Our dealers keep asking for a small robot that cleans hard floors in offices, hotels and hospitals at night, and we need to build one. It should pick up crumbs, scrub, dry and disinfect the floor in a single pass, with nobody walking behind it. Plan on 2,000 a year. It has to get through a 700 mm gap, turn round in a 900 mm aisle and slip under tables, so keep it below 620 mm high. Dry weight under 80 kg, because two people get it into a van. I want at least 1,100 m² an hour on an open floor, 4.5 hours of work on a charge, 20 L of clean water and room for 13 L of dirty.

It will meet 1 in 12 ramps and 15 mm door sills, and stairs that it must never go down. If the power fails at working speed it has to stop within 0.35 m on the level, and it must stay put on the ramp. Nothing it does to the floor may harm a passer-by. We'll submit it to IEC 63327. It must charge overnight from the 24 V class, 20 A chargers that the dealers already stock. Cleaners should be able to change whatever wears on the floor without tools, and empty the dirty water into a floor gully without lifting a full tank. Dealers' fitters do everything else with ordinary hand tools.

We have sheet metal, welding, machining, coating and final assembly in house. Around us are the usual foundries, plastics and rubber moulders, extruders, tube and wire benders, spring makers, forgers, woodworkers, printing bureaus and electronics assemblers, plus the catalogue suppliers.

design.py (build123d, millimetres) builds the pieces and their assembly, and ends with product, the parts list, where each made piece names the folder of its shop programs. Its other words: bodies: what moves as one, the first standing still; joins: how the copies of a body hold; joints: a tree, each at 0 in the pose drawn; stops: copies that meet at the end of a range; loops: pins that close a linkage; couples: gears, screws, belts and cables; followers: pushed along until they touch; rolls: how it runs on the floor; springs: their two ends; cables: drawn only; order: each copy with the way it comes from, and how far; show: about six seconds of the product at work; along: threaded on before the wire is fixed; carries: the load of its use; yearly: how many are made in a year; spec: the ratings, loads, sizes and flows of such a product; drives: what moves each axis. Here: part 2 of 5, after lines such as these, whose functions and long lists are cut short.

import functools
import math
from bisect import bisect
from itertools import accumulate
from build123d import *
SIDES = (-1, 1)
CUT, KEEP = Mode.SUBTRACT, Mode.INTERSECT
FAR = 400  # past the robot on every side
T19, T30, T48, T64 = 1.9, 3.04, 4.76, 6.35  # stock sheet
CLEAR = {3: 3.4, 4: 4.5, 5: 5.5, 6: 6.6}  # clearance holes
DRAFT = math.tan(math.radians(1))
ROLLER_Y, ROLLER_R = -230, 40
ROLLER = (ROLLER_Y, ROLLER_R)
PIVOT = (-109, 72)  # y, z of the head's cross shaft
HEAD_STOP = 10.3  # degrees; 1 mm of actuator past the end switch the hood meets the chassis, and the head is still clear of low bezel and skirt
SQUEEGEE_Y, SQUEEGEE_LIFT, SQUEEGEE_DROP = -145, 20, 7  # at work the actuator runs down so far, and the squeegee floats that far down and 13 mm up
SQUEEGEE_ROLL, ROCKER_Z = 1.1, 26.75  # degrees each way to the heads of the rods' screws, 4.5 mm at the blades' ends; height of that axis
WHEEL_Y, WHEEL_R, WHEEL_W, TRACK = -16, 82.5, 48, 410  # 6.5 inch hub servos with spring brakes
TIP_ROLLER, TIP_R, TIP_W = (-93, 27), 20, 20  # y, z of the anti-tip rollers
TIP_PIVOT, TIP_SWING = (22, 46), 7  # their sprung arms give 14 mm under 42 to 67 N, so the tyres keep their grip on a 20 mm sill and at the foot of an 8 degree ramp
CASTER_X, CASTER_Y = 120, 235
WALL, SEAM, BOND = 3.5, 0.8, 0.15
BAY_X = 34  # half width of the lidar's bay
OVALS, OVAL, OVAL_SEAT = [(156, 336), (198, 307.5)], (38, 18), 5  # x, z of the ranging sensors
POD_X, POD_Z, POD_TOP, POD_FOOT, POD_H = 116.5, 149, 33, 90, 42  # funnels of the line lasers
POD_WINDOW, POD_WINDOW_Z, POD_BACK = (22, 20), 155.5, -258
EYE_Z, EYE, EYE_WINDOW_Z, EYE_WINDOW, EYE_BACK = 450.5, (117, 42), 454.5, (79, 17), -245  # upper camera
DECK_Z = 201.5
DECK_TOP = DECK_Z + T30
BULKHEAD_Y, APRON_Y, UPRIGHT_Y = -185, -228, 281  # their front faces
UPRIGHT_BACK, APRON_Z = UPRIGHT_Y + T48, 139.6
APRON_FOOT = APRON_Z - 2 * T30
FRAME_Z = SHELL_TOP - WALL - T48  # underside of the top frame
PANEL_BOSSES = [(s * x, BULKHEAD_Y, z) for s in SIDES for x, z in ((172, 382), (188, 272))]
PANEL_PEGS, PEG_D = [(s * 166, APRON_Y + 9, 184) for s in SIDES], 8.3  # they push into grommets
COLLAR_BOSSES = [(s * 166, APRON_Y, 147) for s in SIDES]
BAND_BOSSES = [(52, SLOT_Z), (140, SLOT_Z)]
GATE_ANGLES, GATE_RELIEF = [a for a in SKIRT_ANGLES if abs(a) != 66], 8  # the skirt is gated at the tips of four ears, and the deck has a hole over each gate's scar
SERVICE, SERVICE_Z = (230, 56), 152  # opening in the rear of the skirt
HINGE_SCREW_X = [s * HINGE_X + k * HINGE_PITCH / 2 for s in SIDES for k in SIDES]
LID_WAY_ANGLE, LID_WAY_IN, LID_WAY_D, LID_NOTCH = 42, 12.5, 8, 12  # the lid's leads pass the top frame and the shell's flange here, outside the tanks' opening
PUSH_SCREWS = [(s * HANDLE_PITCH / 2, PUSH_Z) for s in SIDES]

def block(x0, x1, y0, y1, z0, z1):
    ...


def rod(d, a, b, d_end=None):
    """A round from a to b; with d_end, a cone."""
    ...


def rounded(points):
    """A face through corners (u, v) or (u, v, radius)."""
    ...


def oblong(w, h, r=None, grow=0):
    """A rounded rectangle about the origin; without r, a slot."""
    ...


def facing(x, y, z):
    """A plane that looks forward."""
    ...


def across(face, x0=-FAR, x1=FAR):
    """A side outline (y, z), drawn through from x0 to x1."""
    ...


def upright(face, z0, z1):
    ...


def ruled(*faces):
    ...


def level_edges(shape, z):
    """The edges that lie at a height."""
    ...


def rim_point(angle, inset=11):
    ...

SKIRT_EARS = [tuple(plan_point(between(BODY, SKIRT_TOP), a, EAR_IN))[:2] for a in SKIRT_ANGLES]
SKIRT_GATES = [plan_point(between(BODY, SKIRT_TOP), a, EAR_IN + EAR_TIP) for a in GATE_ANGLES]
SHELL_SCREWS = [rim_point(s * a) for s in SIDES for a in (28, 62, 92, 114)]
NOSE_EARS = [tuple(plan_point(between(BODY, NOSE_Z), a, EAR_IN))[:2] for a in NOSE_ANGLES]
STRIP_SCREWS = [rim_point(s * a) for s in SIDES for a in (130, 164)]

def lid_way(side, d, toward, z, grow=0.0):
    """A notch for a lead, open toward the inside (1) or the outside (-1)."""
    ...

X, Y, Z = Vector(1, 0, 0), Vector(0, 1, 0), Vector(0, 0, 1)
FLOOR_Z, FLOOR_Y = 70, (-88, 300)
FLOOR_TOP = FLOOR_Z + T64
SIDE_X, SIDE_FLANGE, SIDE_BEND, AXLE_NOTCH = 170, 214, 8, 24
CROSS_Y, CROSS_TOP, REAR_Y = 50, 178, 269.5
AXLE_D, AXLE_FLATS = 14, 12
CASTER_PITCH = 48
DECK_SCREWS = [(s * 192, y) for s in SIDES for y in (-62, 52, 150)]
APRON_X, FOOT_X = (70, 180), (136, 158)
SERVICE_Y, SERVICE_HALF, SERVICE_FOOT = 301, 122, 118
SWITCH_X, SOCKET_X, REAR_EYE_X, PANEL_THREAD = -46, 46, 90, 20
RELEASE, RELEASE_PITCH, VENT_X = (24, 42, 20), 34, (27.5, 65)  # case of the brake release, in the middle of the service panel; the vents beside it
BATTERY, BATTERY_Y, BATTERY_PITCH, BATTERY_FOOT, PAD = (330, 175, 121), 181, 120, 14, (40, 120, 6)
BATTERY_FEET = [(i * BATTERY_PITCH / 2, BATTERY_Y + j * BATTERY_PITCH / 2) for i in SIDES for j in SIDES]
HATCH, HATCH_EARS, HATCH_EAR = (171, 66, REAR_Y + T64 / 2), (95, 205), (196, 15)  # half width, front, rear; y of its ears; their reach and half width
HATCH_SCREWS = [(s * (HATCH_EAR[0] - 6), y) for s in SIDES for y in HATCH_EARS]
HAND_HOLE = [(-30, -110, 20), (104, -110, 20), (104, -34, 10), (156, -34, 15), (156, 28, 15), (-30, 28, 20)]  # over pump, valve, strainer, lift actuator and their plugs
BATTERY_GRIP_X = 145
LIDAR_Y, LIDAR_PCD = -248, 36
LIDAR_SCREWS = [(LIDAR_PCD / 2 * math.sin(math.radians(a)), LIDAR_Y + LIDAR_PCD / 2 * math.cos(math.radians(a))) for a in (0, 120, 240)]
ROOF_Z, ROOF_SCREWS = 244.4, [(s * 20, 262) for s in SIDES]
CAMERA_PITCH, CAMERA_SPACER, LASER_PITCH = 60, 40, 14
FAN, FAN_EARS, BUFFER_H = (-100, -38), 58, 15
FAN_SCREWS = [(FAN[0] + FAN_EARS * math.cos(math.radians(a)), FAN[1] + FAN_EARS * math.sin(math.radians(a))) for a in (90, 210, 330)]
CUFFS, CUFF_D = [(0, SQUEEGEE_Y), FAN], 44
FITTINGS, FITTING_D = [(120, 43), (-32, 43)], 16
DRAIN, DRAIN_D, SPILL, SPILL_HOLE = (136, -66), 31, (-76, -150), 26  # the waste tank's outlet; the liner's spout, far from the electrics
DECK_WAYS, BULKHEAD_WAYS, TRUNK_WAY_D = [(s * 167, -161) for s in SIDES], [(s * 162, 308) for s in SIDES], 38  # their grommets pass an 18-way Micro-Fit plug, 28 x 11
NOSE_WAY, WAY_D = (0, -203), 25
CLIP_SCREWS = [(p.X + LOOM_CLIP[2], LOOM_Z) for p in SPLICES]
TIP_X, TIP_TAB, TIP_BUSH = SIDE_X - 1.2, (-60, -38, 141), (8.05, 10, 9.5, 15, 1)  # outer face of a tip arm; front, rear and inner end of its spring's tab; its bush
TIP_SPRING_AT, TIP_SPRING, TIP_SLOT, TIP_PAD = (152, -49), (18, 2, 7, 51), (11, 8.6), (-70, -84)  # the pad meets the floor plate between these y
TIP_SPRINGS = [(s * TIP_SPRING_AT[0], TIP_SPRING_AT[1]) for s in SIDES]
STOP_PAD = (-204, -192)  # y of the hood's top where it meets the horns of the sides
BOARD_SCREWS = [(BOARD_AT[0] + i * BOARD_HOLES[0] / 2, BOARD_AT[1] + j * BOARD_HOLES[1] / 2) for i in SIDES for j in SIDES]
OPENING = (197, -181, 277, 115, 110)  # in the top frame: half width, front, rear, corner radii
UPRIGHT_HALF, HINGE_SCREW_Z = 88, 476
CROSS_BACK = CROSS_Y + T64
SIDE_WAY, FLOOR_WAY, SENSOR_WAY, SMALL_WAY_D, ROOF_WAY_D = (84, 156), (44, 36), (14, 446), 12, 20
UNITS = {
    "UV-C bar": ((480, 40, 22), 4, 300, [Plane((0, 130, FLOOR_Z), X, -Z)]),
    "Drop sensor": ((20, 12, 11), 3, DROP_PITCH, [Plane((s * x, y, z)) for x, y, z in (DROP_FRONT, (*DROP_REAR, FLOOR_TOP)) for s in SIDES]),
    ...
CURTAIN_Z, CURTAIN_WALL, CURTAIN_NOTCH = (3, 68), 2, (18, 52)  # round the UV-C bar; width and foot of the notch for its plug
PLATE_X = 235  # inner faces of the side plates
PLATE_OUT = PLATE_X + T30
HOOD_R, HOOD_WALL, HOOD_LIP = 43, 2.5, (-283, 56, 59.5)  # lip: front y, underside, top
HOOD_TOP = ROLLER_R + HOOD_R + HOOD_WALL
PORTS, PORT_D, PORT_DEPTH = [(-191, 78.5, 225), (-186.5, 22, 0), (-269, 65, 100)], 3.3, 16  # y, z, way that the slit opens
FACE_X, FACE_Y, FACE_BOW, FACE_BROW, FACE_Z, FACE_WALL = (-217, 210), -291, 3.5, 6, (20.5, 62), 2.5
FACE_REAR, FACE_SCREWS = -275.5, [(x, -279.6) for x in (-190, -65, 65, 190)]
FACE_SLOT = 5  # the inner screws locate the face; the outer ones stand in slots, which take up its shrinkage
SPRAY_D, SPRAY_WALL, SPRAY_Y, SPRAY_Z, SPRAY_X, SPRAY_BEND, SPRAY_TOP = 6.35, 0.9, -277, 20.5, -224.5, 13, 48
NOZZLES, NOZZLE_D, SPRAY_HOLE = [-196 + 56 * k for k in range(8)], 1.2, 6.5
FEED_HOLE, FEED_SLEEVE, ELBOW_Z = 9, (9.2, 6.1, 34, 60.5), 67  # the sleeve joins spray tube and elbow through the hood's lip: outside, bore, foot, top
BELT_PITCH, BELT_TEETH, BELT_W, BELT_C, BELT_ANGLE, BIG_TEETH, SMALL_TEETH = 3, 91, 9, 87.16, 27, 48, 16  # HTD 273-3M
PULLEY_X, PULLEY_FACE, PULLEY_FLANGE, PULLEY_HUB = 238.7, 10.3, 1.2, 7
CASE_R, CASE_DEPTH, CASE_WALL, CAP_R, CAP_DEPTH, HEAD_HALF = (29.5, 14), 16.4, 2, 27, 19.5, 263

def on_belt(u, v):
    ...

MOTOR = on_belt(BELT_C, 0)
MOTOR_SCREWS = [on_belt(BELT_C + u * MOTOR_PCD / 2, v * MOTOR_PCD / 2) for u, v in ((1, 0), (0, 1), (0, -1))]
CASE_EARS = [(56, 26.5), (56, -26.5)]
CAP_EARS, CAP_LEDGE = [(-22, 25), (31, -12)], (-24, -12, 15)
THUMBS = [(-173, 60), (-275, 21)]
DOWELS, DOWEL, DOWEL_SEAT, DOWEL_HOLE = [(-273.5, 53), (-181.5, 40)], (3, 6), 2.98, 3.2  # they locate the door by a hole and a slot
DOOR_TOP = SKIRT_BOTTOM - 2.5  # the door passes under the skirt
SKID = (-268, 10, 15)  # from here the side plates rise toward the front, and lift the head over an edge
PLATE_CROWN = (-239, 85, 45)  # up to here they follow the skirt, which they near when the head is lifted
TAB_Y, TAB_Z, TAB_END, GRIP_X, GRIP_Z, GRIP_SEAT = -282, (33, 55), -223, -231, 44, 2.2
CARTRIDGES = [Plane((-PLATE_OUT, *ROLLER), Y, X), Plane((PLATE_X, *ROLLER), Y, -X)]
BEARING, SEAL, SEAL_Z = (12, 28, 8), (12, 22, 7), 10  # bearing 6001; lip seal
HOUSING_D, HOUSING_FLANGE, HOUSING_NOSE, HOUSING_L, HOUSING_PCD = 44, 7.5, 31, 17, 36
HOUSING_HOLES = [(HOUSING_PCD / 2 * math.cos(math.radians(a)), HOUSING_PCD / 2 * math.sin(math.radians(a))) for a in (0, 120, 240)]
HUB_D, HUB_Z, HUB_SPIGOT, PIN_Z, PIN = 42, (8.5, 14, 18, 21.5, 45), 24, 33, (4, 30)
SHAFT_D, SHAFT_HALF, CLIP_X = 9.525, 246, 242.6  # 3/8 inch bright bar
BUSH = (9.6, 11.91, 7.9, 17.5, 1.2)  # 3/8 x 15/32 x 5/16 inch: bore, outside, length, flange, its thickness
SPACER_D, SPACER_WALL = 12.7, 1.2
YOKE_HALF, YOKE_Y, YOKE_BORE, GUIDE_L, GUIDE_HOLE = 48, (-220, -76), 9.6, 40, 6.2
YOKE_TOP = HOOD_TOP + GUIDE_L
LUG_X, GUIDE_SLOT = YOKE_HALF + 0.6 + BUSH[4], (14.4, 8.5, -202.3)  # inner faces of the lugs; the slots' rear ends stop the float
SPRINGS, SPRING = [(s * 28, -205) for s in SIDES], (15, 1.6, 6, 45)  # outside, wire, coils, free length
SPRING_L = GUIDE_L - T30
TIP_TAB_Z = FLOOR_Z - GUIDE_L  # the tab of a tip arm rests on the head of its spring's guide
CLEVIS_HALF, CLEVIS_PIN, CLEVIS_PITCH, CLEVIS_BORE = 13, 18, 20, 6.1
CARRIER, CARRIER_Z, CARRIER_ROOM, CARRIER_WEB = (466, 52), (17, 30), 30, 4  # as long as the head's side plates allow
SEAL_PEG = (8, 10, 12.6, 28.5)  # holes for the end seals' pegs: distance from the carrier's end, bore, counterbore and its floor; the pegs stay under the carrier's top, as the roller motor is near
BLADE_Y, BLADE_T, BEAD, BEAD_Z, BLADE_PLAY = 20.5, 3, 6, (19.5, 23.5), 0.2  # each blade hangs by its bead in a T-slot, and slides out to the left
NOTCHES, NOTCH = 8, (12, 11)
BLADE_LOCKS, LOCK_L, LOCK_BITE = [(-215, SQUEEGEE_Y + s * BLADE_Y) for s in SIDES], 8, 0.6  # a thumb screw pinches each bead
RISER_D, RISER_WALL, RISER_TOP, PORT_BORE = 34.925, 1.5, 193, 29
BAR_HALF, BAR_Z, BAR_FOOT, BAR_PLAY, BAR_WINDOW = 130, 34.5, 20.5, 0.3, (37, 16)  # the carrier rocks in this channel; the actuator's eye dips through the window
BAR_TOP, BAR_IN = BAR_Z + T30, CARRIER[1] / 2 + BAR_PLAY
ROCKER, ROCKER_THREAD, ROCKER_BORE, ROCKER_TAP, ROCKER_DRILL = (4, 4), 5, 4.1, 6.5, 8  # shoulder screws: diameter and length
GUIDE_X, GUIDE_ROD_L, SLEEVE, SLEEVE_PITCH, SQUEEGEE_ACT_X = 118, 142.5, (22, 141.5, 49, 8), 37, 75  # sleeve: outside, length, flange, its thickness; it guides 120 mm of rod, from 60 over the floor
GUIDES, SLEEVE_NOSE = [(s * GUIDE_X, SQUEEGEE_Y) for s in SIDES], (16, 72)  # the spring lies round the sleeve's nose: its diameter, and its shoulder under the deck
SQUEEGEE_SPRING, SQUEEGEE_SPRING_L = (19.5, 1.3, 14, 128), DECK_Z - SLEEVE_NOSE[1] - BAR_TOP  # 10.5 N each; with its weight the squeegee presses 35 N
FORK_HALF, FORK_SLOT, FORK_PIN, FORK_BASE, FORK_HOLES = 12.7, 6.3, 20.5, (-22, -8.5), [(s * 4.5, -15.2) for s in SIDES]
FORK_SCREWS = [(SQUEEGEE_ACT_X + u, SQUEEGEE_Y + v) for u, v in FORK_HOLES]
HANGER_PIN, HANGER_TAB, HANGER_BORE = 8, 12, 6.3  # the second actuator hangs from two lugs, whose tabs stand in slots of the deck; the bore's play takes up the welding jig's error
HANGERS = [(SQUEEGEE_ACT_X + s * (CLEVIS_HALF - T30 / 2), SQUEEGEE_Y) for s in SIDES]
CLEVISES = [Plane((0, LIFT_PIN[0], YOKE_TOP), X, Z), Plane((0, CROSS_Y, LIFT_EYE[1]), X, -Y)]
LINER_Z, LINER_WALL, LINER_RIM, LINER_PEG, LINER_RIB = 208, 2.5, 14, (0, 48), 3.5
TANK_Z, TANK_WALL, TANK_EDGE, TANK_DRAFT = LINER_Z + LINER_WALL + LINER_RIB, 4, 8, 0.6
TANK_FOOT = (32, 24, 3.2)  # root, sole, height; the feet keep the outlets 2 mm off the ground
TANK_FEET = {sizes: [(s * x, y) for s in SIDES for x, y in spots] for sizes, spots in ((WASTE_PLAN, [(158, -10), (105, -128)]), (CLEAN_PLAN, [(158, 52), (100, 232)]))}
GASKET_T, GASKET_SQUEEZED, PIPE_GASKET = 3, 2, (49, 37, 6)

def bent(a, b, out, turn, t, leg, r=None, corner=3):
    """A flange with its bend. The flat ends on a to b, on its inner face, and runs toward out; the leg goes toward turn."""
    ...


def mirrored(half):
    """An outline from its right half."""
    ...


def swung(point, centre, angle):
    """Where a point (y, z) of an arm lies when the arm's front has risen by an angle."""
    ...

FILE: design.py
def tray(sizes, grow=0.0):
    half, front, rear, r_front, r_rear = sizes
    return rounded(mirrored([(half + grow, front - grow, r_front + grow), (half + grow, rear + grow, r_rear + grow)]))


def holes(d, spots):
    """Round holes in the open sketch."""
    with Locations(*[tuple(p)[:2] for p in spots]):
        Circle(d / 2, mode=CUT)


def feet(name):
    _, _, pitch, planes = UNITS[name]
    return [p.from_local_coords((s * pitch / 2, 0)) for p in planes for s in SIDES]


def clevis_screws(k):
    return [CLEVISES[k].from_local_coords((0, s * CLEVIS_PITCH / 2)) for s in SIDES]


def xz(points):
    return [(p.X, p.Z) for p in points]


def turned(profile):
    """The half section (radius, z) of a round piece."""
    with BuildSketch(Plane.XZ) as half:
        Polygon(*profile, align=None)
    return half.sketch


CASTER_SCREWS = [(s * CASTER_X + i * CASTER_PITCH / 2, CASTER_Y + j * CASTER_PITCH / 2) for s in SIDES for i in SIDES for j in SIDES]
SLEEVE_SCREWS = [(s * GUIDE_X, SQUEEGEE_Y + k * SLEEVE_PITCH / 2) for s in SIDES for k in SIDES]
LASER_SCREWS = [(s * (POD_X - 2) + k * LASER_PITCH / 2, POD_WINDOW_Z) for s in SIDES for k in SIDES]
HINGE_SCREWS = [(x, HINGE_SCREW_Z) for x in HINGE_SCREW_X]
FLOOR_UNITS = ("UV-C bar", "Pump", "Valve", "Strainer", "Ozone unit", "Drain valve")
CROSS_UNITS = ("Wheel drive", "Roller drive", "Main fuse", "Contactor", "Minus bar", "Fuse holder")


# Holes at 3, 4, 5 and 6 are tapped.
def make_floor():
    with BuildPart() as floor:
        with BuildSketch(Plane.XY.offset(FLOOR_Z)):
            add(rounded(mirrored([(SIDE_X, FLOOR_Y[0]), (SIDE_X, WHEEL_Y - 20), (SIDE_X - AXLE_NOTCH, WHEEL_Y - 20, 4), (SIDE_X - AXLE_NOTCH, WHEEL_Y + 20, 4), (SIDE_X, WHEEL_Y + 20), (SIDE_X, FLOOR_Y[1])])))
            holes(6, CASTER_SCREWS + TIP_SPRINGS)
            holes(BATTERY_FOOT + 1, BATTERY_FEET)
            holes(60, [FAN])  # exhaust
            holes(SPILL_HOLE, [DRAIN])
            holes(SMALL_WAY_D, [FLOOR_WAY, *(p.origin for p in UNITS["Drop sensor"][3][2:])])
            holes(3, feet("Drop sensor")[4:])
            for name in FLOOR_UNITS:
                holes(UNITS[name][1], feet(name))
        extrude(amount=T64)
    return floor.part


def make_right_side():
    top, inner = DECK_Z - T64 - SIDE_BEND, SIDE_X + T64
    a, b = (WHEEL_Y + s * (AXLE_FLATS / 2 + 0.15) for s in SIDES)  # the wheel drops out of this slot
    with BuildPart() as side:
        with BuildSketch(Plane.YZ.offset(SIDE_X)):
            y, z = TIP_PIVOT
            leg = [(y - 16, 60, 5), (y - 10, z - 10, 9), (y + 10, z - 10, 9), (y + 24, FLOOR_Z, 10)]
            front, rear = (swung((u, HOOD_TOP), PIVOT, HEAD_STOP) for u in STOP_PAD)
            horn = [(-135, 152, 10), (front[0] - 3, 142, 14), (*front, 2), (*rear, 2), (rear[0] + 8, 124, 10), (PIVOT[0] - 11, 124, 10)]  # it reaches over the roller motor
            add(rounded([(PIVOT[0] - 11, 60, 10), (a, 60, 3), (a, WHEEL_R), (b, WHEEL_R), (b, 60, 3), *leg, (FLOOR_Y[1], FLOOR_Z), (FLOOR_Y[1], 105, 10), (255, 150, 10), (255, top), (-135, top), *horn]))
            holes(BUSH[1], [PIVOT])
            holes(WAY_D, [SIDE_WAY])
            holes(6, [TIP_PIVOT])
        extrude(amount=T64)
        add(rod(AXLE_D + 0.2, (0, WHEEL_Y, WHEEL_R), (FAR, WHEEL_Y, WHEEL_R)) & block(0, FAR, a, b, 0, FAR), mode=CUT)
        add(bent((inner, -135, top), (inner, 255, top), Z, X, T64, SIDE_FLANGE - inner - SIDE_BEND, SIDE_BEND, 6))
        add([rod(5, (x, y, top), (x, y, DECK_Z)) for x, y in DECK_SCREWS if x > 0] + [rod(4, (x, y, top), (x, y, DECK_Z)) for x, y in HATCH_SCREWS if x > 0], mode=CUT)
    return side.part


def make_left_side():
    with BuildPart() as side:
        add(make_right_side())
        mirror(about=Plane.YZ, mode=Mode.REPLACE)
    return side.part


def make_right_tip_arm():
    """Carries an anti-tip roller. Its spring stands on the tab, and in a hard stop its pad meets the floor plate."""
    (y, z), (u, v), (front, rear, end) = TIP_PIVOT, TIP_ROLLER, TIP_TAB
    inner, edge = TIP_X - T30, TIP_TAB_Z + 2 * T30
    pad = [(*swung((p, FLOOR_Z), TIP_PIVOT, -TIP_SWING), 3) for p in TIP_PAD]
    with BuildPart() as arm:
        with BuildSketch(Plane.YZ.offset(inner)):
            add(rounded([(y + 11, edge, 9), (y + 11, z + 11, 10), *pad, (u - 10, v + 6, 8), (u - 10, v - 10, 9), (u + 10, v - 10, 9), (u + 22, edge, 5)]))
            holes(TIP_BUSH[1], [TIP_PIVOT])
            holes(GUIDE_HOLE, [TIP_ROLLER])
        extrude(amount=T30)
        add(bent((inner, front, edge), (inner, rear, edge), -Z, -X, T30, inner - T30 - end))
        with BuildSketch(Plane.XY.offset(TIP_TAB_Z)):
            with Locations((TIP_SPRING_AT[0], TIP_SPRING_AT[1] + 0.7)):
                SlotOverall(*TIP_SLOT, 90)
        extrude(amount=T30, mode=CUT)
    return arm.part


def make_left_tip_arm():
    with BuildPart() as arm:
        add(make_right_tip_arm())
        mirror(about=Plane.YZ, mode=Mode.REPLACE)
    return arm.part


def make_tip_spring():
    return tube(TIP_SPRING[0], TIP_SPRING[0] - 2 * TIP_SPRING[1], SPRING_L)


def make_cross_member():
    with BuildPart() as cross:
        with BuildSketch(Plane.XZ.offset(-CROSS_BACK)):
            add(rounded(mirrored([(SIDE_X, FLOOR_TOP), (SIDE_X, CROSS_TOP)])))
            holes(4, xz(clevis_screws(1)) + CLIP_SCREWS)
            for name in CROSS_UNITS:
                holes(UNITS[name][1], xz(feet(name)))
        extrude(amount=T64)
    return cross.part


def make_rear_member():
    """Ties the sides behind the battery, and carries the rear of hatch and deck."""
    with BuildPart() as member:
        with BuildSketch(facing(0, REAR_Y, 0)):
            add(rounded(mirrored([(SIDE_X, FLOOR_TOP), (SIDE_X, 128), (135, DECK_Z, 6)])))
            add(Pos(0, (FLOOR_TOP + DECK_Z) / 2) * oblong(230, 80, 20), mode=CUT)
        extrude(amount=-T64)
    return member.part


def make_pivot_lug():
    """Bears the cross shaft beside the yoke; it hooks over the floor's front edge."""
    y, z = PIVOT
    with BuildPart() as lug:
        with BuildSketch(Plane.YZ):
            add(rounded([(y - 12, z - 12, 10), (FLOOR_Y[0], z - 12, 3), (FLOOR_Y[0], FLOOR_TOP), (FLOOR_Y[0] + 19, FLOOR_TOP), (FLOOR_Y[0] + 19, FLOOR_TOP + 8, 4), (FLOOR_Y[0] - 2, z + 21, 10), (y - 12, z + 12, 10)]))
            holes(BUSH[1], [PIVOT])
        extrude(amount=T64)
    return lug.part


def hatch_outline(grow=0.0):
    (half, front, rear), (reach, wide) = HATCH, HATCH_EAR
    ears = [p for y in HATCH_EARS for p in ((half + grow, y - wide - grow, 4 - grow), (reach + grow, y - wide - grow, 4 + grow), (reach + grow, y + wide + grow, 4 + grow), (half + grow, y + wide + grow, 4 - grow))]
    return rounded(mirrored([(half + grow, front - grow, 3 + grow), *ears, (half + grow, rear + grow, 3 + grow)]))


def make_hatch():
    """Lies flush in the deck, and holds the battery down."""
    with BuildPart() as hatch:
        with BuildSketch(Plane.XY.offset(DECK_Z)):
            add(hatch_outline())
            holes(CLEAR[4], HATCH_SCREWS)
            holes(20, [(s * BATTERY_GRIP_X, BATTERY_Y) for s in SIDES])  # for fingers, over the grips in the battery's sealed case
        extrude(amount=T30)
    return hatch.part


def make_deck():
    front, rear = APRON_Y + 2 * T30, SERVICE_Y - T30
    with BuildPart() as deck:
        with BuildSketch(Plane.XY.offset(DECK_Z)):
            add(rounded(mirrored([(30, LIDAR_Y - 29, 16), (30, front, 4), (APRON_X[1], front), (222, -150, 30), (243, -40, 60), (242, 170, 60), (206, 258, 30), (166, rear - 2, 10), (SERVICE_HALF, rear)])))
            holes(CLEAR[5], DECK_SCREWS)
            holes(CLEAR[4], SKIRT_EARS + SLEEVE_SCREWS + FAN_SCREWS)
            holes(GATE_RELIEF, SKIRT_GATES)
            holes(CLEAR[3], LIDAR_SCREWS)
            holes(CUFF_D, CUFFS)
            holes(TRUNK_WAY_D, DECK_WAYS)
            holes(WAY_D, [NOSE_WAY])
            holes(FITTING_D, FITTINGS)
            holes(DRAIN_D, [DRAIN])
            holes(SPILL_HOLE, [SPILL])
            holes(CLEAR[5], [LINER_PEG])
            add([hatch_outline(0.5), rounded(HAND_HOLE)], mode=CUT)
            with Locations(*HANGERS):
                Rectangle(T30 + 0.3, HANGER_TAB + 0.3, mode=CUT)
        extrude(amount=T30)
        for s in SIDES:  # aprons for the line lasers, the collar and the panel's foot
            add(bent((s * APRON_X[0], front, DECK_Z), (s * APRON_X[1], front, DECK_Z), -Y, -Z, T30, DECK_Z - T30 - APRON_Z, corner=4))
            add(bent((s * FOOT_X[0], APRON_Y, APRON_Z), (s * FOOT_X[1], APRON_Y, APRON_Z), -Z, -Y, T30, 27, corner=7))
        add([rod(CLEAR[4], (x, y, APRON_FOOT), (x, y, APRON_FOOT + T30)) for x, y in NOSE_EARS], mode=CUT)
        add(bent((-SERVICE_HALF, rear, DECK_Z), (SERVICE_HALF, rear, DECK_Z), Y, -Z, T30, DECK_Z - T30 - SERVICE_FOOT, corner=6))
        with BuildSketch(facing(0, APRON_Y, 0)):
            for d, spots in ((CLEAR[4], COLLAR_BOSSES), (SMALL_WAY_D, PANEL_PEGS)):
                with Locations(*[(x, z) for x, _, z in spots]):
                    Circle(d / 2)
            with Locations(*LASER_SCREWS):
                Circle(CLEAR[3] / 2)
        extrude(amount=-T30, mode=CUT)
        with BuildSketch(facing(0, SERVICE_Y, SERVICE_Z)):  # service panel
            with Locations((SWITCH_X, 0), (SOCKET_X, 0)):
                Circle(PANEL_THREAD / 2 + 0.15)
            with GridLocations(2 * REAR_EYE_X, 0, 2, 1):
                add(oblong(*OVAL, grow=0.1))
            with Locations(*[(s * x, 0) for s in SIDES for x in VENT_X]):
                SlotOverall(40, 4.4, rotation=90)
            add(oblong(*RELEASE[:2], 3, 0.3))
            with GridLocations(RELEASE_PITCH, 0, 2, 1):
                Circle(3 / 2)
        extrude(amount=-T30, mode=CUT)
    return deck.part


def make_lift_lug():
    """z = 0 is the deck's underside."""
    with BuildPart() as lug:
        with BuildSketch(Plane.YZ):
            add(rounded(mirrored([(8, -HANGER_PIN - 8, 7), (13, 0), (HANGER_TAB / 2, 0), (HANGER_TAB / 2, T30)])))
            holes(HANGER_BORE, [(0, -HANGER_PIN)])
        extrude(amount=T30 / 2, both=True)
    return lug.part


def make_bulkhead():
    with BuildPart() as plate:
        with BuildSketch(facing(0, BULKHEAD_Y, 0)):
            add(rounded(mirrored([(148, DECK_TOP), (148, 254, 4), (197, 256, 6), (197, 286, 4), (188, 290, 4), (188, 328, 8), (181, 340, 8), (181, 394, 8), (160, 436, 20), (146, FRAME_Z)])))
            holes(CLEAR[4], [(x, z) for x, _, z in PANEL_BOSSES] + [(s * x, z) for s in SIDES for x, z in BAND_BOSSES])
            holes(CLEAR[3], [(s * CAMERA_PITCH / 2, EYE_WINDOW_Z) for s in SIDES])
            holes(4.2, BOARD_SCREWS)  # clinch standoffs
            holes(3, xz(feet("Computer") + feet("Sonar") + feet("Level sensor")[:2]) + ROOF_SCREWS)
            holes(TRUNK_WAY_D, BULKHEAD_WAYS)
            holes(SMALL_WAY_D, [SENSOR_WAY])
        extrude(amount=-T30)
    return plate.part


def make_rear_upright():
    with BuildPart() as plate:
        with BuildSketch(facing(0, UPRIGHT_Y, 0)):
            add(rounded(mirrored([(125, DECK_TOP), (125, 230, 10), (UPRIGHT_HALF, 440, 30), (UPRIGHT_HALF, FRAME_Z)])))
            holes(4, HINGE_SCREWS)
            holes(5, PUSH_SCREWS)
            holes(3, xz(feet("Level sensor")[2:]))
        extrude(amount=-T48)
    return plate.part


def make_top_frame():
    """A ring round the tanks. Its closed front is the roof over board and computer."""
    rim = [rim_point(a, WALL + 2.2) for a in range(18, 343, 9)]
    back = UPRIGHT_BACK
    with BuildPart() as frame:
        with BuildSketch(Plane.XY.offset(FRAME_Z)):
            with BuildLine():
                for k in range(0, len(rim) - 2, 2):
                    ThreePointArc(*[(p.X, min(p.Y, back)) for p in rim[k:k + 3]])
                Line((rim[-1].X, min(rim[-1].Y, back)), (rim[0].X, min(rim[0].Y, back)))
            make_face()
            add([tray(OPENING), Pos(0, back + 10) * oblong(2 * FAR, 20, 1)], mode=CUT)
            add([lid_way(s, LID_WAY_D, -1, 0) for s in SIDES], mode=CUT)
            holes(4, SHELL_SCREWS + STRIP_SCREWS)
        extrude(amount=T48)
    return frame.part


def make_lidar_roof():
    half, back = BAY_X - 3, BULKHEAD_Y - 2 * T19
    with BuildPart() as roof:
        add(upright(rounded(mirrored([(half, LIDAR_Y - 29, 5), (half, back)])), ROOF_Z, ROOF_Z + T19))
        add(bent((-half, back, ROOF_Z + T19), (half, back, ROOF_Z + T19), Y, Z, T19, 22))
        add([rod(CLEAR[3], (x, BULKHEAD_Y, z), (x, back, z)) for x, z in ROOF_SCREWS], mode=CUT)
        add(rod(ROOF_WAY_D, (*NOSE_WAY, ROOF_Z), (*NOSE_WAY, ROOF_Z + T19)), mode=CUT)
    return roof.part


def make_clevis():
    flat = CLEVIS_HALF - 2 * T30
    with BuildPart() as clevis:
        with BuildSketch():
            RectangleRounded(2 * flat, CLEVIS_PITCH + 14, 3)
            holes(CLEAR[4], [(0, s * CLEVIS_PITCH / 2) for s in SIDES])
        extrude(amount=T30)
        for s in SIDES:
            add(bent((s * flat, -9, T30), (s * flat, 9, T30), X * s, Z, T30, CLEVIS_PIN + 8 - 2 * T30, corner=7))
        add(rod(CLEVIS_BORE, (-20, 0, CLEVIS_PIN), (20, 0, CLEVIS_PIN)), mode=CUT)
    return clevis.part


def curtain_body(grow, low, high):
    (w, d, h), *_ = UNITS["UV-C bar"]
    face = FLOOR_Z - h
    return ruled(*(Plane.XY.offset(z) * oblong(w, d, 2.5, BOND + grow + max(face - z, 0) * DRAFT) for z in (low, face, high)))


def make_uv_curtain():
    """Hangs round the UV-C bar to just above the floor, and keeps its light under the robot."""
    wide, foot = CURTAIN_NOTCH
    with BuildPart() as curtain:
        add(curtain_body(CURTAIN_WALL, *CURTAIN_Z))
        add(curtain_body(0, *CURTAIN_Z), mode=CUT)
        extrude(facing(0, 0, foot + 15) * oblong(wide, 30, 3), 30, mode=CUT)
    return curtain.part


# ---------------------------------------------------------------- head
def hood_section():
    outer, rear = HOOD_R + HOOD_WALL, ROLLER_Y + HOOD_R + HOOD_WALL + 0.5
    with BuildSketch() as section:
        add(rounded([(ROLLER_Y - outer, 20), (rear, 20), (rear, HOOD_TOP, 5), (ROLLER_Y - outer, HOOD_TOP, outer)]))
        add(rounded([(ROLLER_Y - HOOD_R, 10), (rear - HOOD_WALL, 10), (rear - HOOD_WALL, HOOD_TOP - HOOD_WALL, 2.5), (ROLLER_Y - HOOD_R, HOOD_TOP - HOOD_WALL, HOOD_R)]), mode=CUT)
        add(rounded([(-300, 10), (ROLLER_Y, 10), (ROLLER_Y, HOOD_LIP[1]), (-300, HOOD_LIP[1])]), mode=CUT)
        add(rounded([(HOOD_LIP[0], HOOD_LIP[1], 0.5), (-270.5, HOOD_LIP[1]), (-270.5, HOOD_LIP[2]), (HOOD_LIP[0], HOOD_LIP[2], FACE_WALL / 2)]))
        add(rounded([PORTS[0][:2], (rear - 2, PORTS[0][1]), (rear - 2, HOOD_TOP - 2), (PORTS[0][0], HOOD_TOP - 2)]))
        for y, z, way in PORTS:  # screw ports
            with Locations((y, z)):
                Circle(4.6)
                Circle(PORT_D / 2, mode=CUT)
                Rectangle(6, 1.7, rotation=way, align=(Align.MIN, Align.CENTER), mode=CUT)
    return section.sketch.face()


def make_hood():
    with BuildPart() as hood:
        add(across(hood_section(), -PLATE_X, PLATE_X))
        add([rod(4, (s * PLATE_X, y, z), (s * (PLATE_X - PORT_DEPTH), y, z)) for s in SIDES for y, z, _ in PORTS], mode=CUT)
        add([rod(3, (x, y, HOOD_LIP[1]), (x, y, HOOD_LIP[2])) for x, y in FACE_SCREWS], mode=CUT)
        add([rod(GUIDE_HOLE, (x, y, HOOD_TOP - HOOD_WALL), (x, y, HOOD_TOP)) for x, y in SPRINGS], mode=CUT)
        add(rod(FEED_HOLE, (SPRAY_X, SPRAY_Y, HOOD_LIP[1]), (SPRAY_X, SPRAY_Y, HOOD_LIP[2])), mode=CUT)
    return hood.part


def face_body(inset, z0, z1):
    """The bowed face of the head, open behind."""
    def level(z):
        d = inset + (z - FACE_Z[0]) * DRAFT
        a, b = FACE_X[0] + d, FACE_X[1] - d
        bow = Edge.make_three_point_arc((a, FACE_Y + FACE_BOW + d), ((a + b) / 2, FACE_Y + d), (b, FACE_Y + FACE_BOW + d))
        face = Face(Wire([bow, *Wire.make_polygon([bow @ 1, (b, -260), (a, -260), bow @ 0], close=False).edges()]))
        return Plane.XY.offset(z) * face.fillet_2d(4 - inset, face.vertices().sort_by(Axis.Y)[:2])
    return Solid.extrude_taper(level(z0), Z * (z1 - z0), math.degrees(math.atan(DRAFT)))


def over_face():
    """What lies over the face: its upper edge is a rounded brow, which rises toward the ends."""
    def section(t):
        y, z = FACE_Y + 0.7 + FACE_BOW * t * t, FACE_Z[1] + 0.6 + FACE_BROW * t * t
        outline = rounded([(y - 2, z - 6), (y + 1, z, 2), (y + 3.4, z), (y + 4.2, FACE_Z[1] - 1), (-250, FACE_Z[1] - 1), (-250, 90), (y - 2, 90)])
        return (Plane.YZ.offset((sum(FACE_X) + t * (FACE_X[1] - FACE_X[0])) / 2) * outline).outer_wire()
    return Solid.make_loft([section(t) for t in (-1.02, -0.5, 0, 0.5, 1.02)]) - block(-FAR, FAR, FACE_Y + FACE_BOW, 0, 0, FACE_Z[1])


def face_back(grow=0.0):
    """The open back of the face, under its top wall; it leans 3 degrees, as the mould's halves shut along its ends."""
    y = HOOD_LIP[0] - 0.3 - grow
    return across(rounded([(y - 3 * DRAFT * (HOOD_LIP[2] - 10), 10), (-200, 10), (-200, HOOD_LIP[2]), (y, HOOD_LIP[2], 0.8)]))


def make_head_face():
    with BuildPart() as face:
        add(face_body(0, FACE_Z[0], FACE_Z[1] + 2 * FACE_BROW) - over_face())
        room = face_body(FACE_WALL, 10, HOOD_LIP[2])
        add([room.fillet(FACE_WALL / 2, level_edges(room, HOOD_LIP[2]).sort_by(Axis.Y)[:-1]), block(-FAR, FAR, FACE_REAR, 0, 0, 100), face_back()], mode=CUT)
        with BuildSketch(Plane.XY.offset(HOOD_LIP[2])):
            with Locations(*FACE_SCREWS[1:-1]):
                Circle(CLEAR[3] / 2)
            with Locations(FACE_SCREWS[0], FACE_SCREWS[-1]):
                SlotOverall(FACE_SLOT, CLEAR[3])
        extrude(amount=FACE_WALL, mode=CUT)
    return face.part


def arm_outline(front, rear):
    """A side plate of the head, which swings on the cross shaft."""
    return rounded([SKID, *front, (PIVOT[0] + 13, PIVOT[1] + 11, 11), (PIVOT[0] + 13, PIVOT[1] - 12, 11), *rear])


def cartridge_holes(k):
    return [tuple(CARTRIDGES[k].from_local_coords(p))[1:] for p in HOUSING_HOLES]


SINK = {3: 6.8, 4: 9.1}


def sink(x, side, d, spots):
    """Countersinks in a face that looks along x."""
    return [rod(SINK[d], (x, y, z), (x - side * (SINK[d] - CLEAR[d]) / 2, y, z), CLEAR[d]) for y, z, *_ in spots]


def make_drive_plate():
    with BuildPart() as plate:
        with BuildSketch(Plane.YZ.offset(PLATE_X)):
            add(arm_outline([(-286, 16.5, 2), (-286, 28, 6), (-278, 69, 10), PLATE_CROWN, (-204, 85, 6), (-197, 93.5, 5), (-165, 106, 14), (-138, 104, 20)], [(-156, 48, 10), (-166, 10, 5)]))
            holes(24, [ROLLER])
            holes(BUSH[1], [PIVOT])
            holes(SPRAY_HOLE, [(SPRAY_Y, SPRAY_Z)])
            holes(CLEAR[4], PORTS)
            holes(CLEAR[3], cartridge_holes(1))
            holes(3, [on_belt(*p) for p in CASE_EARS])
            with Locations(MOTOR):  # slots for the belt's tension
                SlotCenterToCenter(3, 20.4, BELT_ANGLE, mode=CUT)
            with Locations(*MOTOR_SCREWS):
                SlotCenterToCenter(3, CLEAR[4], BELT_ANGLE, mode=CUT)
        extrude(amount=T30)
        add(sink(PLATE_OUT, 1, 3, cartridge_holes(1)) + sink(PLATE_OUT, 1, 4, PORTS), mode=CUT)
    return plate.part


def make_idle_plate():
    with BuildPart() as plate:
        with BuildSketch(Plane.YZ.offset(-PLATE_OUT)):
            add(arm_outline([(-282, 15, 2), (-282, 28, 2), (-278.5, 30), (-278.5, 68.8, 8), PLATE_CROWN, (-170, 87, 30)], [(-174.5, 49, 4), (-174.5, 10, 5)]))  # the blades pass behind it
            holes(2 * ROLLER_R + 1, [ROLLER])  # the brush slides out here; its bristles bend under the skirt
            holes(DOWEL_SEAT, DOWELS)
            holes(BUSH[1], [PIVOT])
            holes(CLEAR[4], PORTS)
            holes(3, THUMBS)
        extrude(amount=T30)
    return plate.part


def make_door():
    edge = TAB_Y + T30
    with BuildPart() as door:
        with BuildSketch(Plane.YZ.offset(-PLATE_OUT - T30)):
            add(rounded([(SKID[0], 11, 15), (-282, 16, 2), (-282, 28, 2), (edge, 30), (edge, 59.5, 3), (-264, 59.5, 5), (-260, DOOR_TOP, 6), (-204, DOOR_TOP, 4), (-198, 72, 4), (-165, 72, 8), (-165, 52, 4), (-174.5, 48, 4), (-174.5, 11, 6)]))
            holes(24, [ROLLER])
            holes(9.5, PORTS[1:2])  # clear of the screw's head
            holes(DOWEL_HOLE, DOWELS[:1])
            with Locations(DOWELS[1]):
                SlotCenterToCenter(1.5, DOWEL_HOLE, X.get_signed_angle(Vector(DOWELS[1]) - Vector(DOWELS[0]), Z), mode=CUT)
            holes(CLEAR[3], THUMBS)
            holes(CLEAR[3], cartridge_holes(0))
            holes(3, [(ROLLER_Y + u, ROLLER_R + v) for u, v in CAP_EARS])
        extrude(amount=T30)
        add(bent((-PLATE_OUT, edge, TAB_Z[0]), (-PLATE_OUT, edge, TAB_Z[1]), -Y, X, T30, TAB_END + PLATE_OUT - T30))
        add([rod(3, (GRIP_X, TAB_Y, GRIP_Z), (GRIP_X, TAB_Y - T30, GRIP_Z)), *sink(-PLATE_OUT - T30, -1, 3, cartridge_holes(0))], mode=CUT)
    return door.part


def make_door_grip():
    """Recessed finger grip on the door's tab; z is forward."""
    def lug(grow, high):
        return Plane.XY.offset(high) * rounded([(12 + grow, -15 - grow, 1.5 + grow), (12 + grow, 15 + grow, 1.5 + grow), (-12.5 - grow, 15 + grow, 10 + grow), (-12.5 - grow, -15 - grow, 10 + grow)])
    with BuildPart() as grip:
        add(ruled(lug(0, 0), lug(-0.2, 4.4)))
        add(ruled(*(Plane.XY.offset(z) * rounded([(20, -r), (20, r), (-r, r, r - 1), (-r, -r, r - 1)]) for z, r in ((GRIP_SEAT, 8), (5, 8.8)))), mode=CUT)
        Cylinder(CLEAR[3] / 2, 10, mode=CUT)
    return grip.part


def cap_body(inset):
    with BuildPart() as cap:
        depth = CAP_DEPTH - inset
        Cone(CAP_R - inset, CAP_R - inset - 2 * depth * DRAFT, depth, align=(Align.CENTER, Align.CENTER, Align.MIN))
        fillet(cap.edges().sort_by(Axis.Z)[-1], 12 - inset)
    return cap.part


def ear(u, v, toward):
    way = Vector(toward) - Vector(u, v)
    return Solid.extrude(Pos(u, v) * Rot(0, 0, math.degrees(math.atan2(way.Y, way.X))) * Pos(4, 0) * oblong(18, 10), (0, 0, 2.5))


def make_door_cap():
    with BuildPart() as cap:
        add([cap_body(0), *(ear(u, -v, (0, 0)) for u, v in CAP_EARS)])
        add(ruled(*(Plane.XY.offset(z) * Pos(CAP_LEDGE[0], -CAP_LEDGE[1]) * oblong(12, 2, 0.6, -z * DRAFT) for z in (0, CAP_LEDGE[2]))))  # ledge for a fingertip
        add([cap_body(CASE_WALL), *(rod(CLEAR[3], (u, -v, 0), (u, -v, 3)) for u, v in CAP_EARS)], mode=CUT)
    return cap.part


def belt_outline(r1, r2):
    a = math.asin((r1 - r2) / BELT_C)
    p, q = (r1 * math.sin(a), r1 * math.cos(a)), (BELT_C + r2 * math.sin(a), r2 * math.cos(a))
    return Face(Wire([Edge.make_line(p, q), Edge.make_three_point_arc(q, (BELT_C + r2, 0), (q[0], -q[1])), Edge.make_line((q[0], -q[1]), (p[0], -p[1])), Edge.make_three_point_arc((p[0], -p[1]), (-r1, 0), p)]))

def case_body(inset):
    top, knob = CASE_DEPTH - inset, HEAD_HALF - PLATE_OUT - inset
    with BuildPart() as case:
        add(ruled(*(Plane.XY.offset(z) * belt_outline(*(r - inset - d for r in CASE_R)) for z, d in ((0, 0), (top - 1.5 + inset / 2, 0.3), (top, 1.8 - inset / 2)))))
        add([rod(d - 2 * inset, (u, 0, top - 1), (u, 0, knob), d - 2 * inset - 0.6) for u, d in ((0, 25), (BELT_C, 21))])  # over the pulleys' hubs
        fillet(level_edges(case.part, knob if inset else top).filter_by(lambda edge: edge.is_closed), CASE_WALL / 2)  # the corners that are hollow in the case
    return case.part


def make_belt_case():
    with BuildPart() as case:
        add([case_body(0), *(ear(u, v, (u - 4, 0)) for u, v in CASE_EARS)])
        add([case_body(CASE_WALL), *(rod(CLEAR[3], (u, v, 0), (u, v, 3)) for u, v in CASE_EARS)], mode=CUT)
        add(Rot(0, 0, 180 - BELT_ANGLE) * rod(1.4, (CASE_R[0] + 0.3, 0, -1), (CASE_R[0] - 0.2, 0, CASE_DEPTH)), mode=CUT)  # seam across its front
    return case.part


HOUSING_GROOVES, HAIR_GROOVE = (2.2, 4.6), (0.7, 1.1)  # depth, width
HOUSING_OUTSIDE = [(HOUSING_D / 2 - 0.3, 0), (HOUSING_D / 2, 0.3), (HOUSING_D / 2, HOUSING_FLANGE), (HOUSING_NOSE / 2, HOUSING_FLANGE), (HOUSING_NOSE / 2, HOUSING_L - 0.5), (HOUSING_NOSE / 2 - 0.5, HOUSING_L)]
HOUSING_INSIDE = [(BEARING[1] / 2 + 0.4, 0), (BEARING[1] / 2, 0.4), (BEARING[1] / 2, BEARING[2]), (SEAL[1] / 2, BEARING[2]), (SEAL[1] / 2, HOUSING_L - 0.8), (SEAL[1] / 2 + 0.4, HOUSING_L)]


def make_bearing_housing():
    with BuildPart() as housing:
        revolve(turned(HOUSING_OUTSIDE + HOUSING_INSIDE[::-1]), Axis.Z)
        for z in HOUSING_GROOVES:  # they catch hair
            revolve(turned([(HOUSING_D / 2 - HAIR_GROOVE[0], z), (HOUSING_D, z), (HOUSING_D, z + HAIR_GROOVE[1]), (HOUSING_D / 2 - HAIR_GROOVE[0], z + HAIR_GROOVE[1])]), Axis.Z, mode=CUT)
        add([rod(3, (u, v, 0), (u, v, HOUSING_FLANGE)) for u, v in HOUSING_HOLES], mode=CUT)
    return housing.part


HUB_OUTSIDE = [(HUB_D / 2 - 0.5, HUB_Z[0]), (HUB_D / 2, HUB_Z[0] + 0.5), (HUB_D / 2, HUB_Z[1]), (17.5, HUB_Z[3]), (HUB_SPIGOT / 2, HUB_Z[3]), (HUB_SPIGOT / 2, HUB_Z[4] - 1.5), (HUB_SPIGOT / 2 - 1.5, HUB_Z[4])]
HUB_BORE, HUB_CUP = 12.03, 32.5


def make_hub():
    with BuildPart() as hub:
        revolve(turned(HUB_OUTSIDE + [(HUB_BORE / 2, HUB_Z[4]), (HUB_BORE / 2, HUB_Z[2]), (HUB_CUP / 2, HUB_Z[2]), (HUB_CUP / 2, HUB_Z[0])]), Axis.Z)
        add(rod(PIN[0], (-20, 0, PIN_Z), (20, 0, PIN_Z)), mode=CUT)
    return hub.part


STUB_R, STUB_END, COLLAR, PULLEY_BORE, CIRCLIP_GROOVE = BEARING[0] / 2, 44, (7.5, 1.5), 10, (5.75, 1.1)
STUB_INNER = [(COLLAR[0], BEARING[2]), (COLLAR[0], BEARING[2] + COLLAR[1]), (STUB_R, BEARING[2] + COLLAR[1]), (STUB_R, STUB_END - 1), (STUB_R - 0.6, STUB_END)]
IDLE_OUTER = [(STUB_R - 0.5, -3.5), (STUB_R, -3), (STUB_R, BEARING[2])]
SHOULDER = PLATE_X - PULLEY_X
DRIVE_OUTER = [(PULLEY_BORE / 2 - 0.51, SHOULDER - 19.5), (PULLEY_BORE / 2 - 0.01, SHOULDER - 19), (PULLEY_BORE / 2 - 0.01, SHOULDER), (STUB_R - 0.3, SHOULDER), (STUB_R, SHOULDER + 0.3), (STUB_R, BEARING[2])]


def stub(outer):
    with BuildPart() as shaft:
        revolve(turned([(0, outer[0][1]), *outer, *STUB_INNER, (0, STUB_END)]), Axis.Z)
        revolve(turned([(CIRCLIP_GROOVE[0], 0), (8, 0), (8, -CIRCLIP_GROOVE[1]), (CIRCLIP_GROOVE[0], -CIRCLIP_GROOVE[1])]), Axis.Z, mode=CUT)
        add(rod(PIN[0], (-20, 0, PIN_Z), (20, 0, PIN_Z)), mode=CUT)
    return shaft.part


FLAT_R, FLAT_L = 4.5, 7.5  # under the pulley's set screw


def make_drive_shaft():
    with BuildPart() as shaft:
        add(stub(DRIVE_OUTER))
        add(block(-8, 8, -FLAT_R, -8, DRIVE_OUTER[0][1], DRIVE_OUTER[0][1] + FLAT_L), mode=CUT)
    return shaft.part


def make_idle_shaft():
    return stub(IDLE_OUTER)


def make_spray_tube():
    start = (SPRAY_X, SPRAY_Y, SPRAY_TOP)
    with BuildPart() as tube:
        with BuildLine() as path:
            FilletPolyline(start, (SPRAY_X, SPRAY_Y, SPRAY_Z), (PLATE_OUT, SPRAY_Y, SPRAY_Z), radius=SPRAY_BEND)
        with BuildSketch(Plane(start)):
            Circle(SPRAY_D / 2)
            Circle(SPRAY_D / 2 - SPRAY_WALL, mode=CUT)
        sweep(path=path.wire())
        add([rod(NOZZLE_D, (x, SPRAY_Y, SPRAY_Z), (x, SPRAY_Y + SPRAY_D, SPRAY_Z)) for x in NOZZLES], mode=CUT)
    return tube.part


def make_yoke():
    flat, low = YOKE_HALF - 2 * T30, YOKE_TOP - 2 * T30
    with BuildPart() as yoke:
        with BuildSketch(Plane.XY.offset(YOKE_TOP - T30)):
            add(rounded(mirrored([(flat, YOKE_Y[0]), (flat, YOKE_Y[1])])))
            with Locations((0, SQUEEGEE_Y - 4)):
                SlotOverall(54, 41, 90, mode=CUT)
            with Locations(*[(x, GUIDE_SLOT[2]) for x, _ in SPRINGS]):
                SlotOverall(*GUIDE_SLOT[:2], 90, mode=CUT)
            holes(CLEAR[4], clevis_screws(0))
        extrude(amount=T30)
        for s in SIDES:
            add(bent((s * flat, YOKE_Y[0], YOKE_TOP - T30), (s * flat, YOKE_Y[1], YOKE_TOP - T30), X * s, -Z, T30, 10)[0])
            leg = rounded([(YOKE_Y[0], low), (YOKE_Y[0], low - 16, 5), (-165, low - 16, 20), (PIVOT[0] - 12, PIVOT[1] + 8, 10), (PIVOT[0] - 12, PIVOT[1] - 12, 10), (PIVOT[0] + 13, PIVOT[1] - 12, 10), (PIVOT[0] + 13, PIVOT[1] + 12, 10), (YOKE_Y[1], low - 16, 10), (YOKE_Y[1], low)])
            add(across(leg, s * YOKE_HALF, s * (YOKE_HALF - T30)))
        add(rod(YOKE_BORE, (-FAR, *PIVOT), (FAR, *PIVOT)), mode=CUT)
    return yoke.part


SHAFT_GROOVE, SHAFT_CHAMFER = (4, 1.1), 0.8


def make_pivot_shaft():
    with BuildPart() as shaft:
        Cylinder(SHAFT_D / 2, 2 * SHAFT_HALF)
        chamfer(shaft.edges().filter_by(GeomType.CIRCLE), SHAFT_CHAMFER)
        for s in SIDES:  # for E-clips
            revolve(turned([(SHAFT_GROOVE[0], s * CLIP_X), (6, s * CLIP_X), (6, s * (CLIP_X + SHAFT_GROOVE[1])), (SHAFT_GROOVE[0], s * (CLIP_X + SHAFT_GROOVE[1]))]), Axis.Z, mode=CUT)
    return shaft.part


def tube(d, bore, length):
    with BuildPart() as piece:
        with BuildSketch():
            Circle(d / 2)
            Circle(bore / 2, mode=CUT)
        extrude(amount=length)
    return piece.part


SPACER_X = (SIDE_X + T64 + BUSH[4] + 0.3, PLATE_X - BUSH[4] - 0.3)


def make_spacer():
    return tube(SPACER_D, SPACER_D - 2 * SPACER_WALL, SPACER_X[1] - SPACER_X[0])


def make_spring():
    return tube(SPRING[0], SPRING[0] - 2 * SPRING[1], SPRING_L)


# ---------------------------------------------------------------- squeegee
def t_slot(side):
    """One flank of a blade's slot, from the carrier's underside up."""
    neck, head = (BLADE_Y + side * (w / 2 + BLADE_PLAY) for w in (BLADE_T, BEAD))
    return [(neck, CARRIER_Z[0], 0.5), (neck, BEAD_Z[0], 0.4), (head, BEAD_Z[0], 0.4), (head, BEAD_Z[1], 0.4)]


CARRIER_SECTION = mirrored([(CARRIER_ROOM / 2, CARRIER_Z[1] - CARRIER_WEB, 0.5), (CARRIER_ROOM / 2, CARRIER_Z[0], 0.5), *t_slot(-1), *t_slot(1)[::-1], (CARRIER[1] / 2, CARRIER_Z[0], 0.5), (CARRIER[1] / 2, CARRIER_Z[1], 1)])
ROCKERS = [Plane((0, SQUEEGEE_Y + s * CARRIER[1] / 2, ROCKER_Z), X, Y * s) for s in SIDES]
BLADE_SECTION = mirrored([(BLADE_T / 2, 0), (BLADE_T / 2, BEAD_Z[0]), (BEAD / 2, BEAD_Z[0], 0.5), (BEAD / 2, BEAD_Z[1] - BLADE_PLAY, 0.5)])


def make_carrier():
    with BuildPart() as carrier:
        add(across(Pos(SQUEEGEE_Y, 0) * rounded(CARRIER_SECTION), -CARRIER[0] / 2, CARRIER[0] / 2))
        add([rod(d, (x, y, CARRIER_Z[1]), (x, y, BEAD_Z[1] - 1)) for d, spots in ((PORT_BORE, CUFFS[:1]), (4, BLADE_LOCKS)) for x, y in spots], mode=CUT)
        add([rod(d, p.origin, p.offset(-depth).origin) for p in ROCKERS for d, depth in ((3, ROCKER_TAP), (2.5, ROCKER_DRILL))], mode=CUT)
        inset, bore, wide, seat = SEAL_PEG
        add([rod(d, (s * (CARRIER[0] / 2 - inset), SQUEEGEE_Y, CARRIER_Z[1]), (s * (CARRIER[0] / 2 - inset), SQUEEGEE_Y, z)) for s in SIDES for d, z in ((bore, BEAD_Z[1] - 1), (wide, seat))], mode=CUT)
    return carrier.part


def make_guide_bar():
    """It carries rods, riser and fork. The carrier rocks on two pins in its flanges, so a rise under one end doesn't cock the rods."""
    flat = BAR_IN - T30
    with BuildPart() as bar:
        with BuildSketch(Plane.XY.offset(BAR_Z)):
            with Locations((0, SQUEEGEE_Y)):
                Rectangle(2 * BAR_HALF, 2 * flat)
            with Locations((SQUEEGEE_ACT_X + 0.5, SQUEEGEE_Y)):
                RectangleRounded(*BAR_WINDOW, 2, mode=CUT)
            holes(PORT_BORE, CUFFS[:1])
            holes(CLEAR[4], GUIDES)
            holes(4, FORK_SCREWS)
        extrude(amount=T30)
        for s in SIDES:
            add(bent((-BAR_HALF, SQUEEGEE_Y + s * flat, BAR_Z), (BAR_HALF, SQUEEGEE_Y + s * flat, BAR_Z), Y * s, -Z, T30, BAR_Z - T30 - BAR_FOOT))
        add(rod(ROCKER_BORE, (0, -FAR, ROCKER_Z), (0, 0, ROCKER_Z)), mode=CUT)
    return bar.part


def make_riser():
    return tube(RISER_D, RISER_D - 2 * RISER_WALL, RISER_TOP - BAR_TOP)


def make_rear_blade():
    with BuildPart() as blade:
        extrude(Plane.YZ * rounded(BLADE_SECTION), CARRIER[0] / 2, both=True)
    return blade.part


def make_front_blade():
    with BuildPart() as blade:
        add(make_rear_blade())
        with BuildSketch(Plane.XZ):  # the notches let air, water and sweepings into the duct
            with GridLocations(CARRIER[0] / NOTCHES, 0, NOTCHES, 1):
                RectangleRounded(NOTCH[0], 2 * NOTCH[1], 3)
        extrude(amount=BLADE_T, both=True, mode=CUT)
    return blade.part


END_SEAL_T, SEAL_ROOT = 4, 16


def make_end_seal():
    """Shuts the room between the blades down to the floor. Its barbed peg pushes up into the carrier."""
    wide, narrow, step, top = BLADE_Y - BLADE_T / 2 - BLADE_PLAY, CARRIER_ROOM / 2, CARRIER_Z[0] - 0.3, CARRIER_Z[1] - CARRIER_WEB
    inset, bore, _, seat = SEAL_PEG
    with BuildPart() as seal:
        extrude(rounded(mirrored([(wide, 0, 1), (wide, step, 1)])), END_SEAL_T)
        extrude(rounded(mirrored([(narrow, step), (narrow, top, 1)])), SEAL_ROOT)
        add([rod(bore + 0.6, (0, top - 1, inset), (0, seat + 0.1, inset)), rod(bore + 1.8, (0, seat + 0.1, inset), (0, CARRIER_Z[1] - 0.2, inset), bore - 0.5)])
    return seal.part


def make_lift_fork():
    """Two hooks over the actuator's pin. It lifts them by the ends of their slots, and runs free while the blades are on the floor."""
    flat, low, half, top, (heel, toe) = FORK_HALF - 2 * T19, 2 * T19, FORK_SLOT / 2, FORK_PIN + 3, FORK_BASE
    hook = rounded([(heel, low), (-half, low, 1.5), (-half, top, 3), (half, top, 3), (half, low, 1.5), (9, low, 2), (9, top + 6, 7), (-9, top + 6, 6), (heel, 11, 6)])
    with BuildPart() as fork:
        with BuildSketch():
            add(rounded(mirrored([(flat, heel), (flat, toe)])))
            holes(CLEAR[4], FORK_HOLES)
        extrude(amount=T19)
        for s in SIDES:
            add([bent((s * flat, heel, T19), (s * flat, toe, T19), X * s, Z, T19, 10)[0], across(hook, s * FORK_HALF, s * (FORK_HALF - T19))])
    return fork.part


def make_squeegee_spring():
    return tube(SQUEEGEE_SPRING[0], SQUEEGEE_SPRING[0] - 2 * SQUEEGEE_SPRING[1], SQUEEGEE_SPRING_L)


GUIDE_TAP, GUIDE_DRILL = 11, 14


def make_guide_rod():
    with BuildPart() as guide:
        Cylinder(SHAFT_D / 2, GUIDE_ROD_L, align=(Align.CENTER, Align.CENTER, Align.MIN))
        chamfer(guide.edges().sort_by(Axis.Z)[-1], SHAFT_CHAMFER)
        add([rod(4, (0, 0, 0), (0, 0, GUIDE_TAP)), rod(3.3, (0, 0, 0), (0, 0, GUIDE_DRILL))], mode=CUT)
    return guide.part


SLEEVE_BORE, SLEEVE_LEAD = 9.7, 0.8
SLEEVE_OUTSIDE = [(SLEEVE[2] / 2, 0), (SLEEVE[2] / 2, SLEEVE[3]), (SLEEVE[0] / 2, SLEEVE[3]), (SLEEVE[0] / 2, SLEEVE_NOSE[1]), (SLEEVE_NOSE[0] / 2, SLEEVE_NOSE[1]),
                  (SLEEVE_NOSE[0] / 2, SLEEVE[1] - 1), (SLEEVE_NOSE[0] / 2 - 1, SLEEVE[1])]


def make_guide_sleeve():
    with BuildPart() as sleeve:
        revolve(turned(SLEEVE_OUTSIDE + [(SLEEVE_BORE / 2 + SLEEVE_LEAD, SLEEVE[1]), (SLEEVE_BORE / 2, SLEEVE[1] - SLEEVE_LEAD), (SLEEVE_BORE / 2, 0)]), Axis.Z)
        with GridLocations(0, SLEEVE_PITCH, 1, 2):
            Hole(CLEAR[4] / 2)
    return sleeve.part


CUFF_FLANGE, CUFF_RIM, CUFF_L, CUFF_LIP, CUFF_GRIP = 5.3, 50, 27, 23, 0.4


def make_cuff():
    """Its lip seals round a pipe that slides under the deck; z = 0 is the deck's top."""
    lip, outside = RISER_D / 2 - 0.5, CUFF_D / 2 + CUFF_GRIP
    with BuildPart() as cuff:
        revolve(turned([(lip + 1.6, CUFF_FLANGE), (CUFF_RIM / 2, CUFF_FLANGE), (CUFF_RIM / 2, 0), (outside, 0), (outside - 0.7, -CUFF_L), (lip + 1.8, -CUFF_L), (lip, -CUFF_LIP - 2), (lip, -CUFF_LIP), (lip + 1.1, 2 - CUFF_LIP)]), Axis.Z)
    return cuff.part


def make_pipe_gasket():
    return tube(*PIPE_GASKET)


# ---------------------------------------------------------------- tanks
@functools.cache
def tank_body(sizes, top, inset):
    middle = (TANK_Z + top) / 2
    with BuildPart() as tank:
        extrude(Plane.XY.offset(middle) * tray(sizes, -inset), middle - TANK_Z - inset, both=True, taper=TANK_DRAFT)
        fillet([e for k in (0, -1) for e in tank.faces().sort_by(Axis.Z)[k].edges()], TANK_EDGE - inset)
        root, sole, high = TANK_FOOT
        add([rod(root - inset, (x, y, TANK_Z + inset), (x, y, TANK_Z + inset - high), sole - inset) for x, y in TANK_FEET[sizes]])
    return tank.part
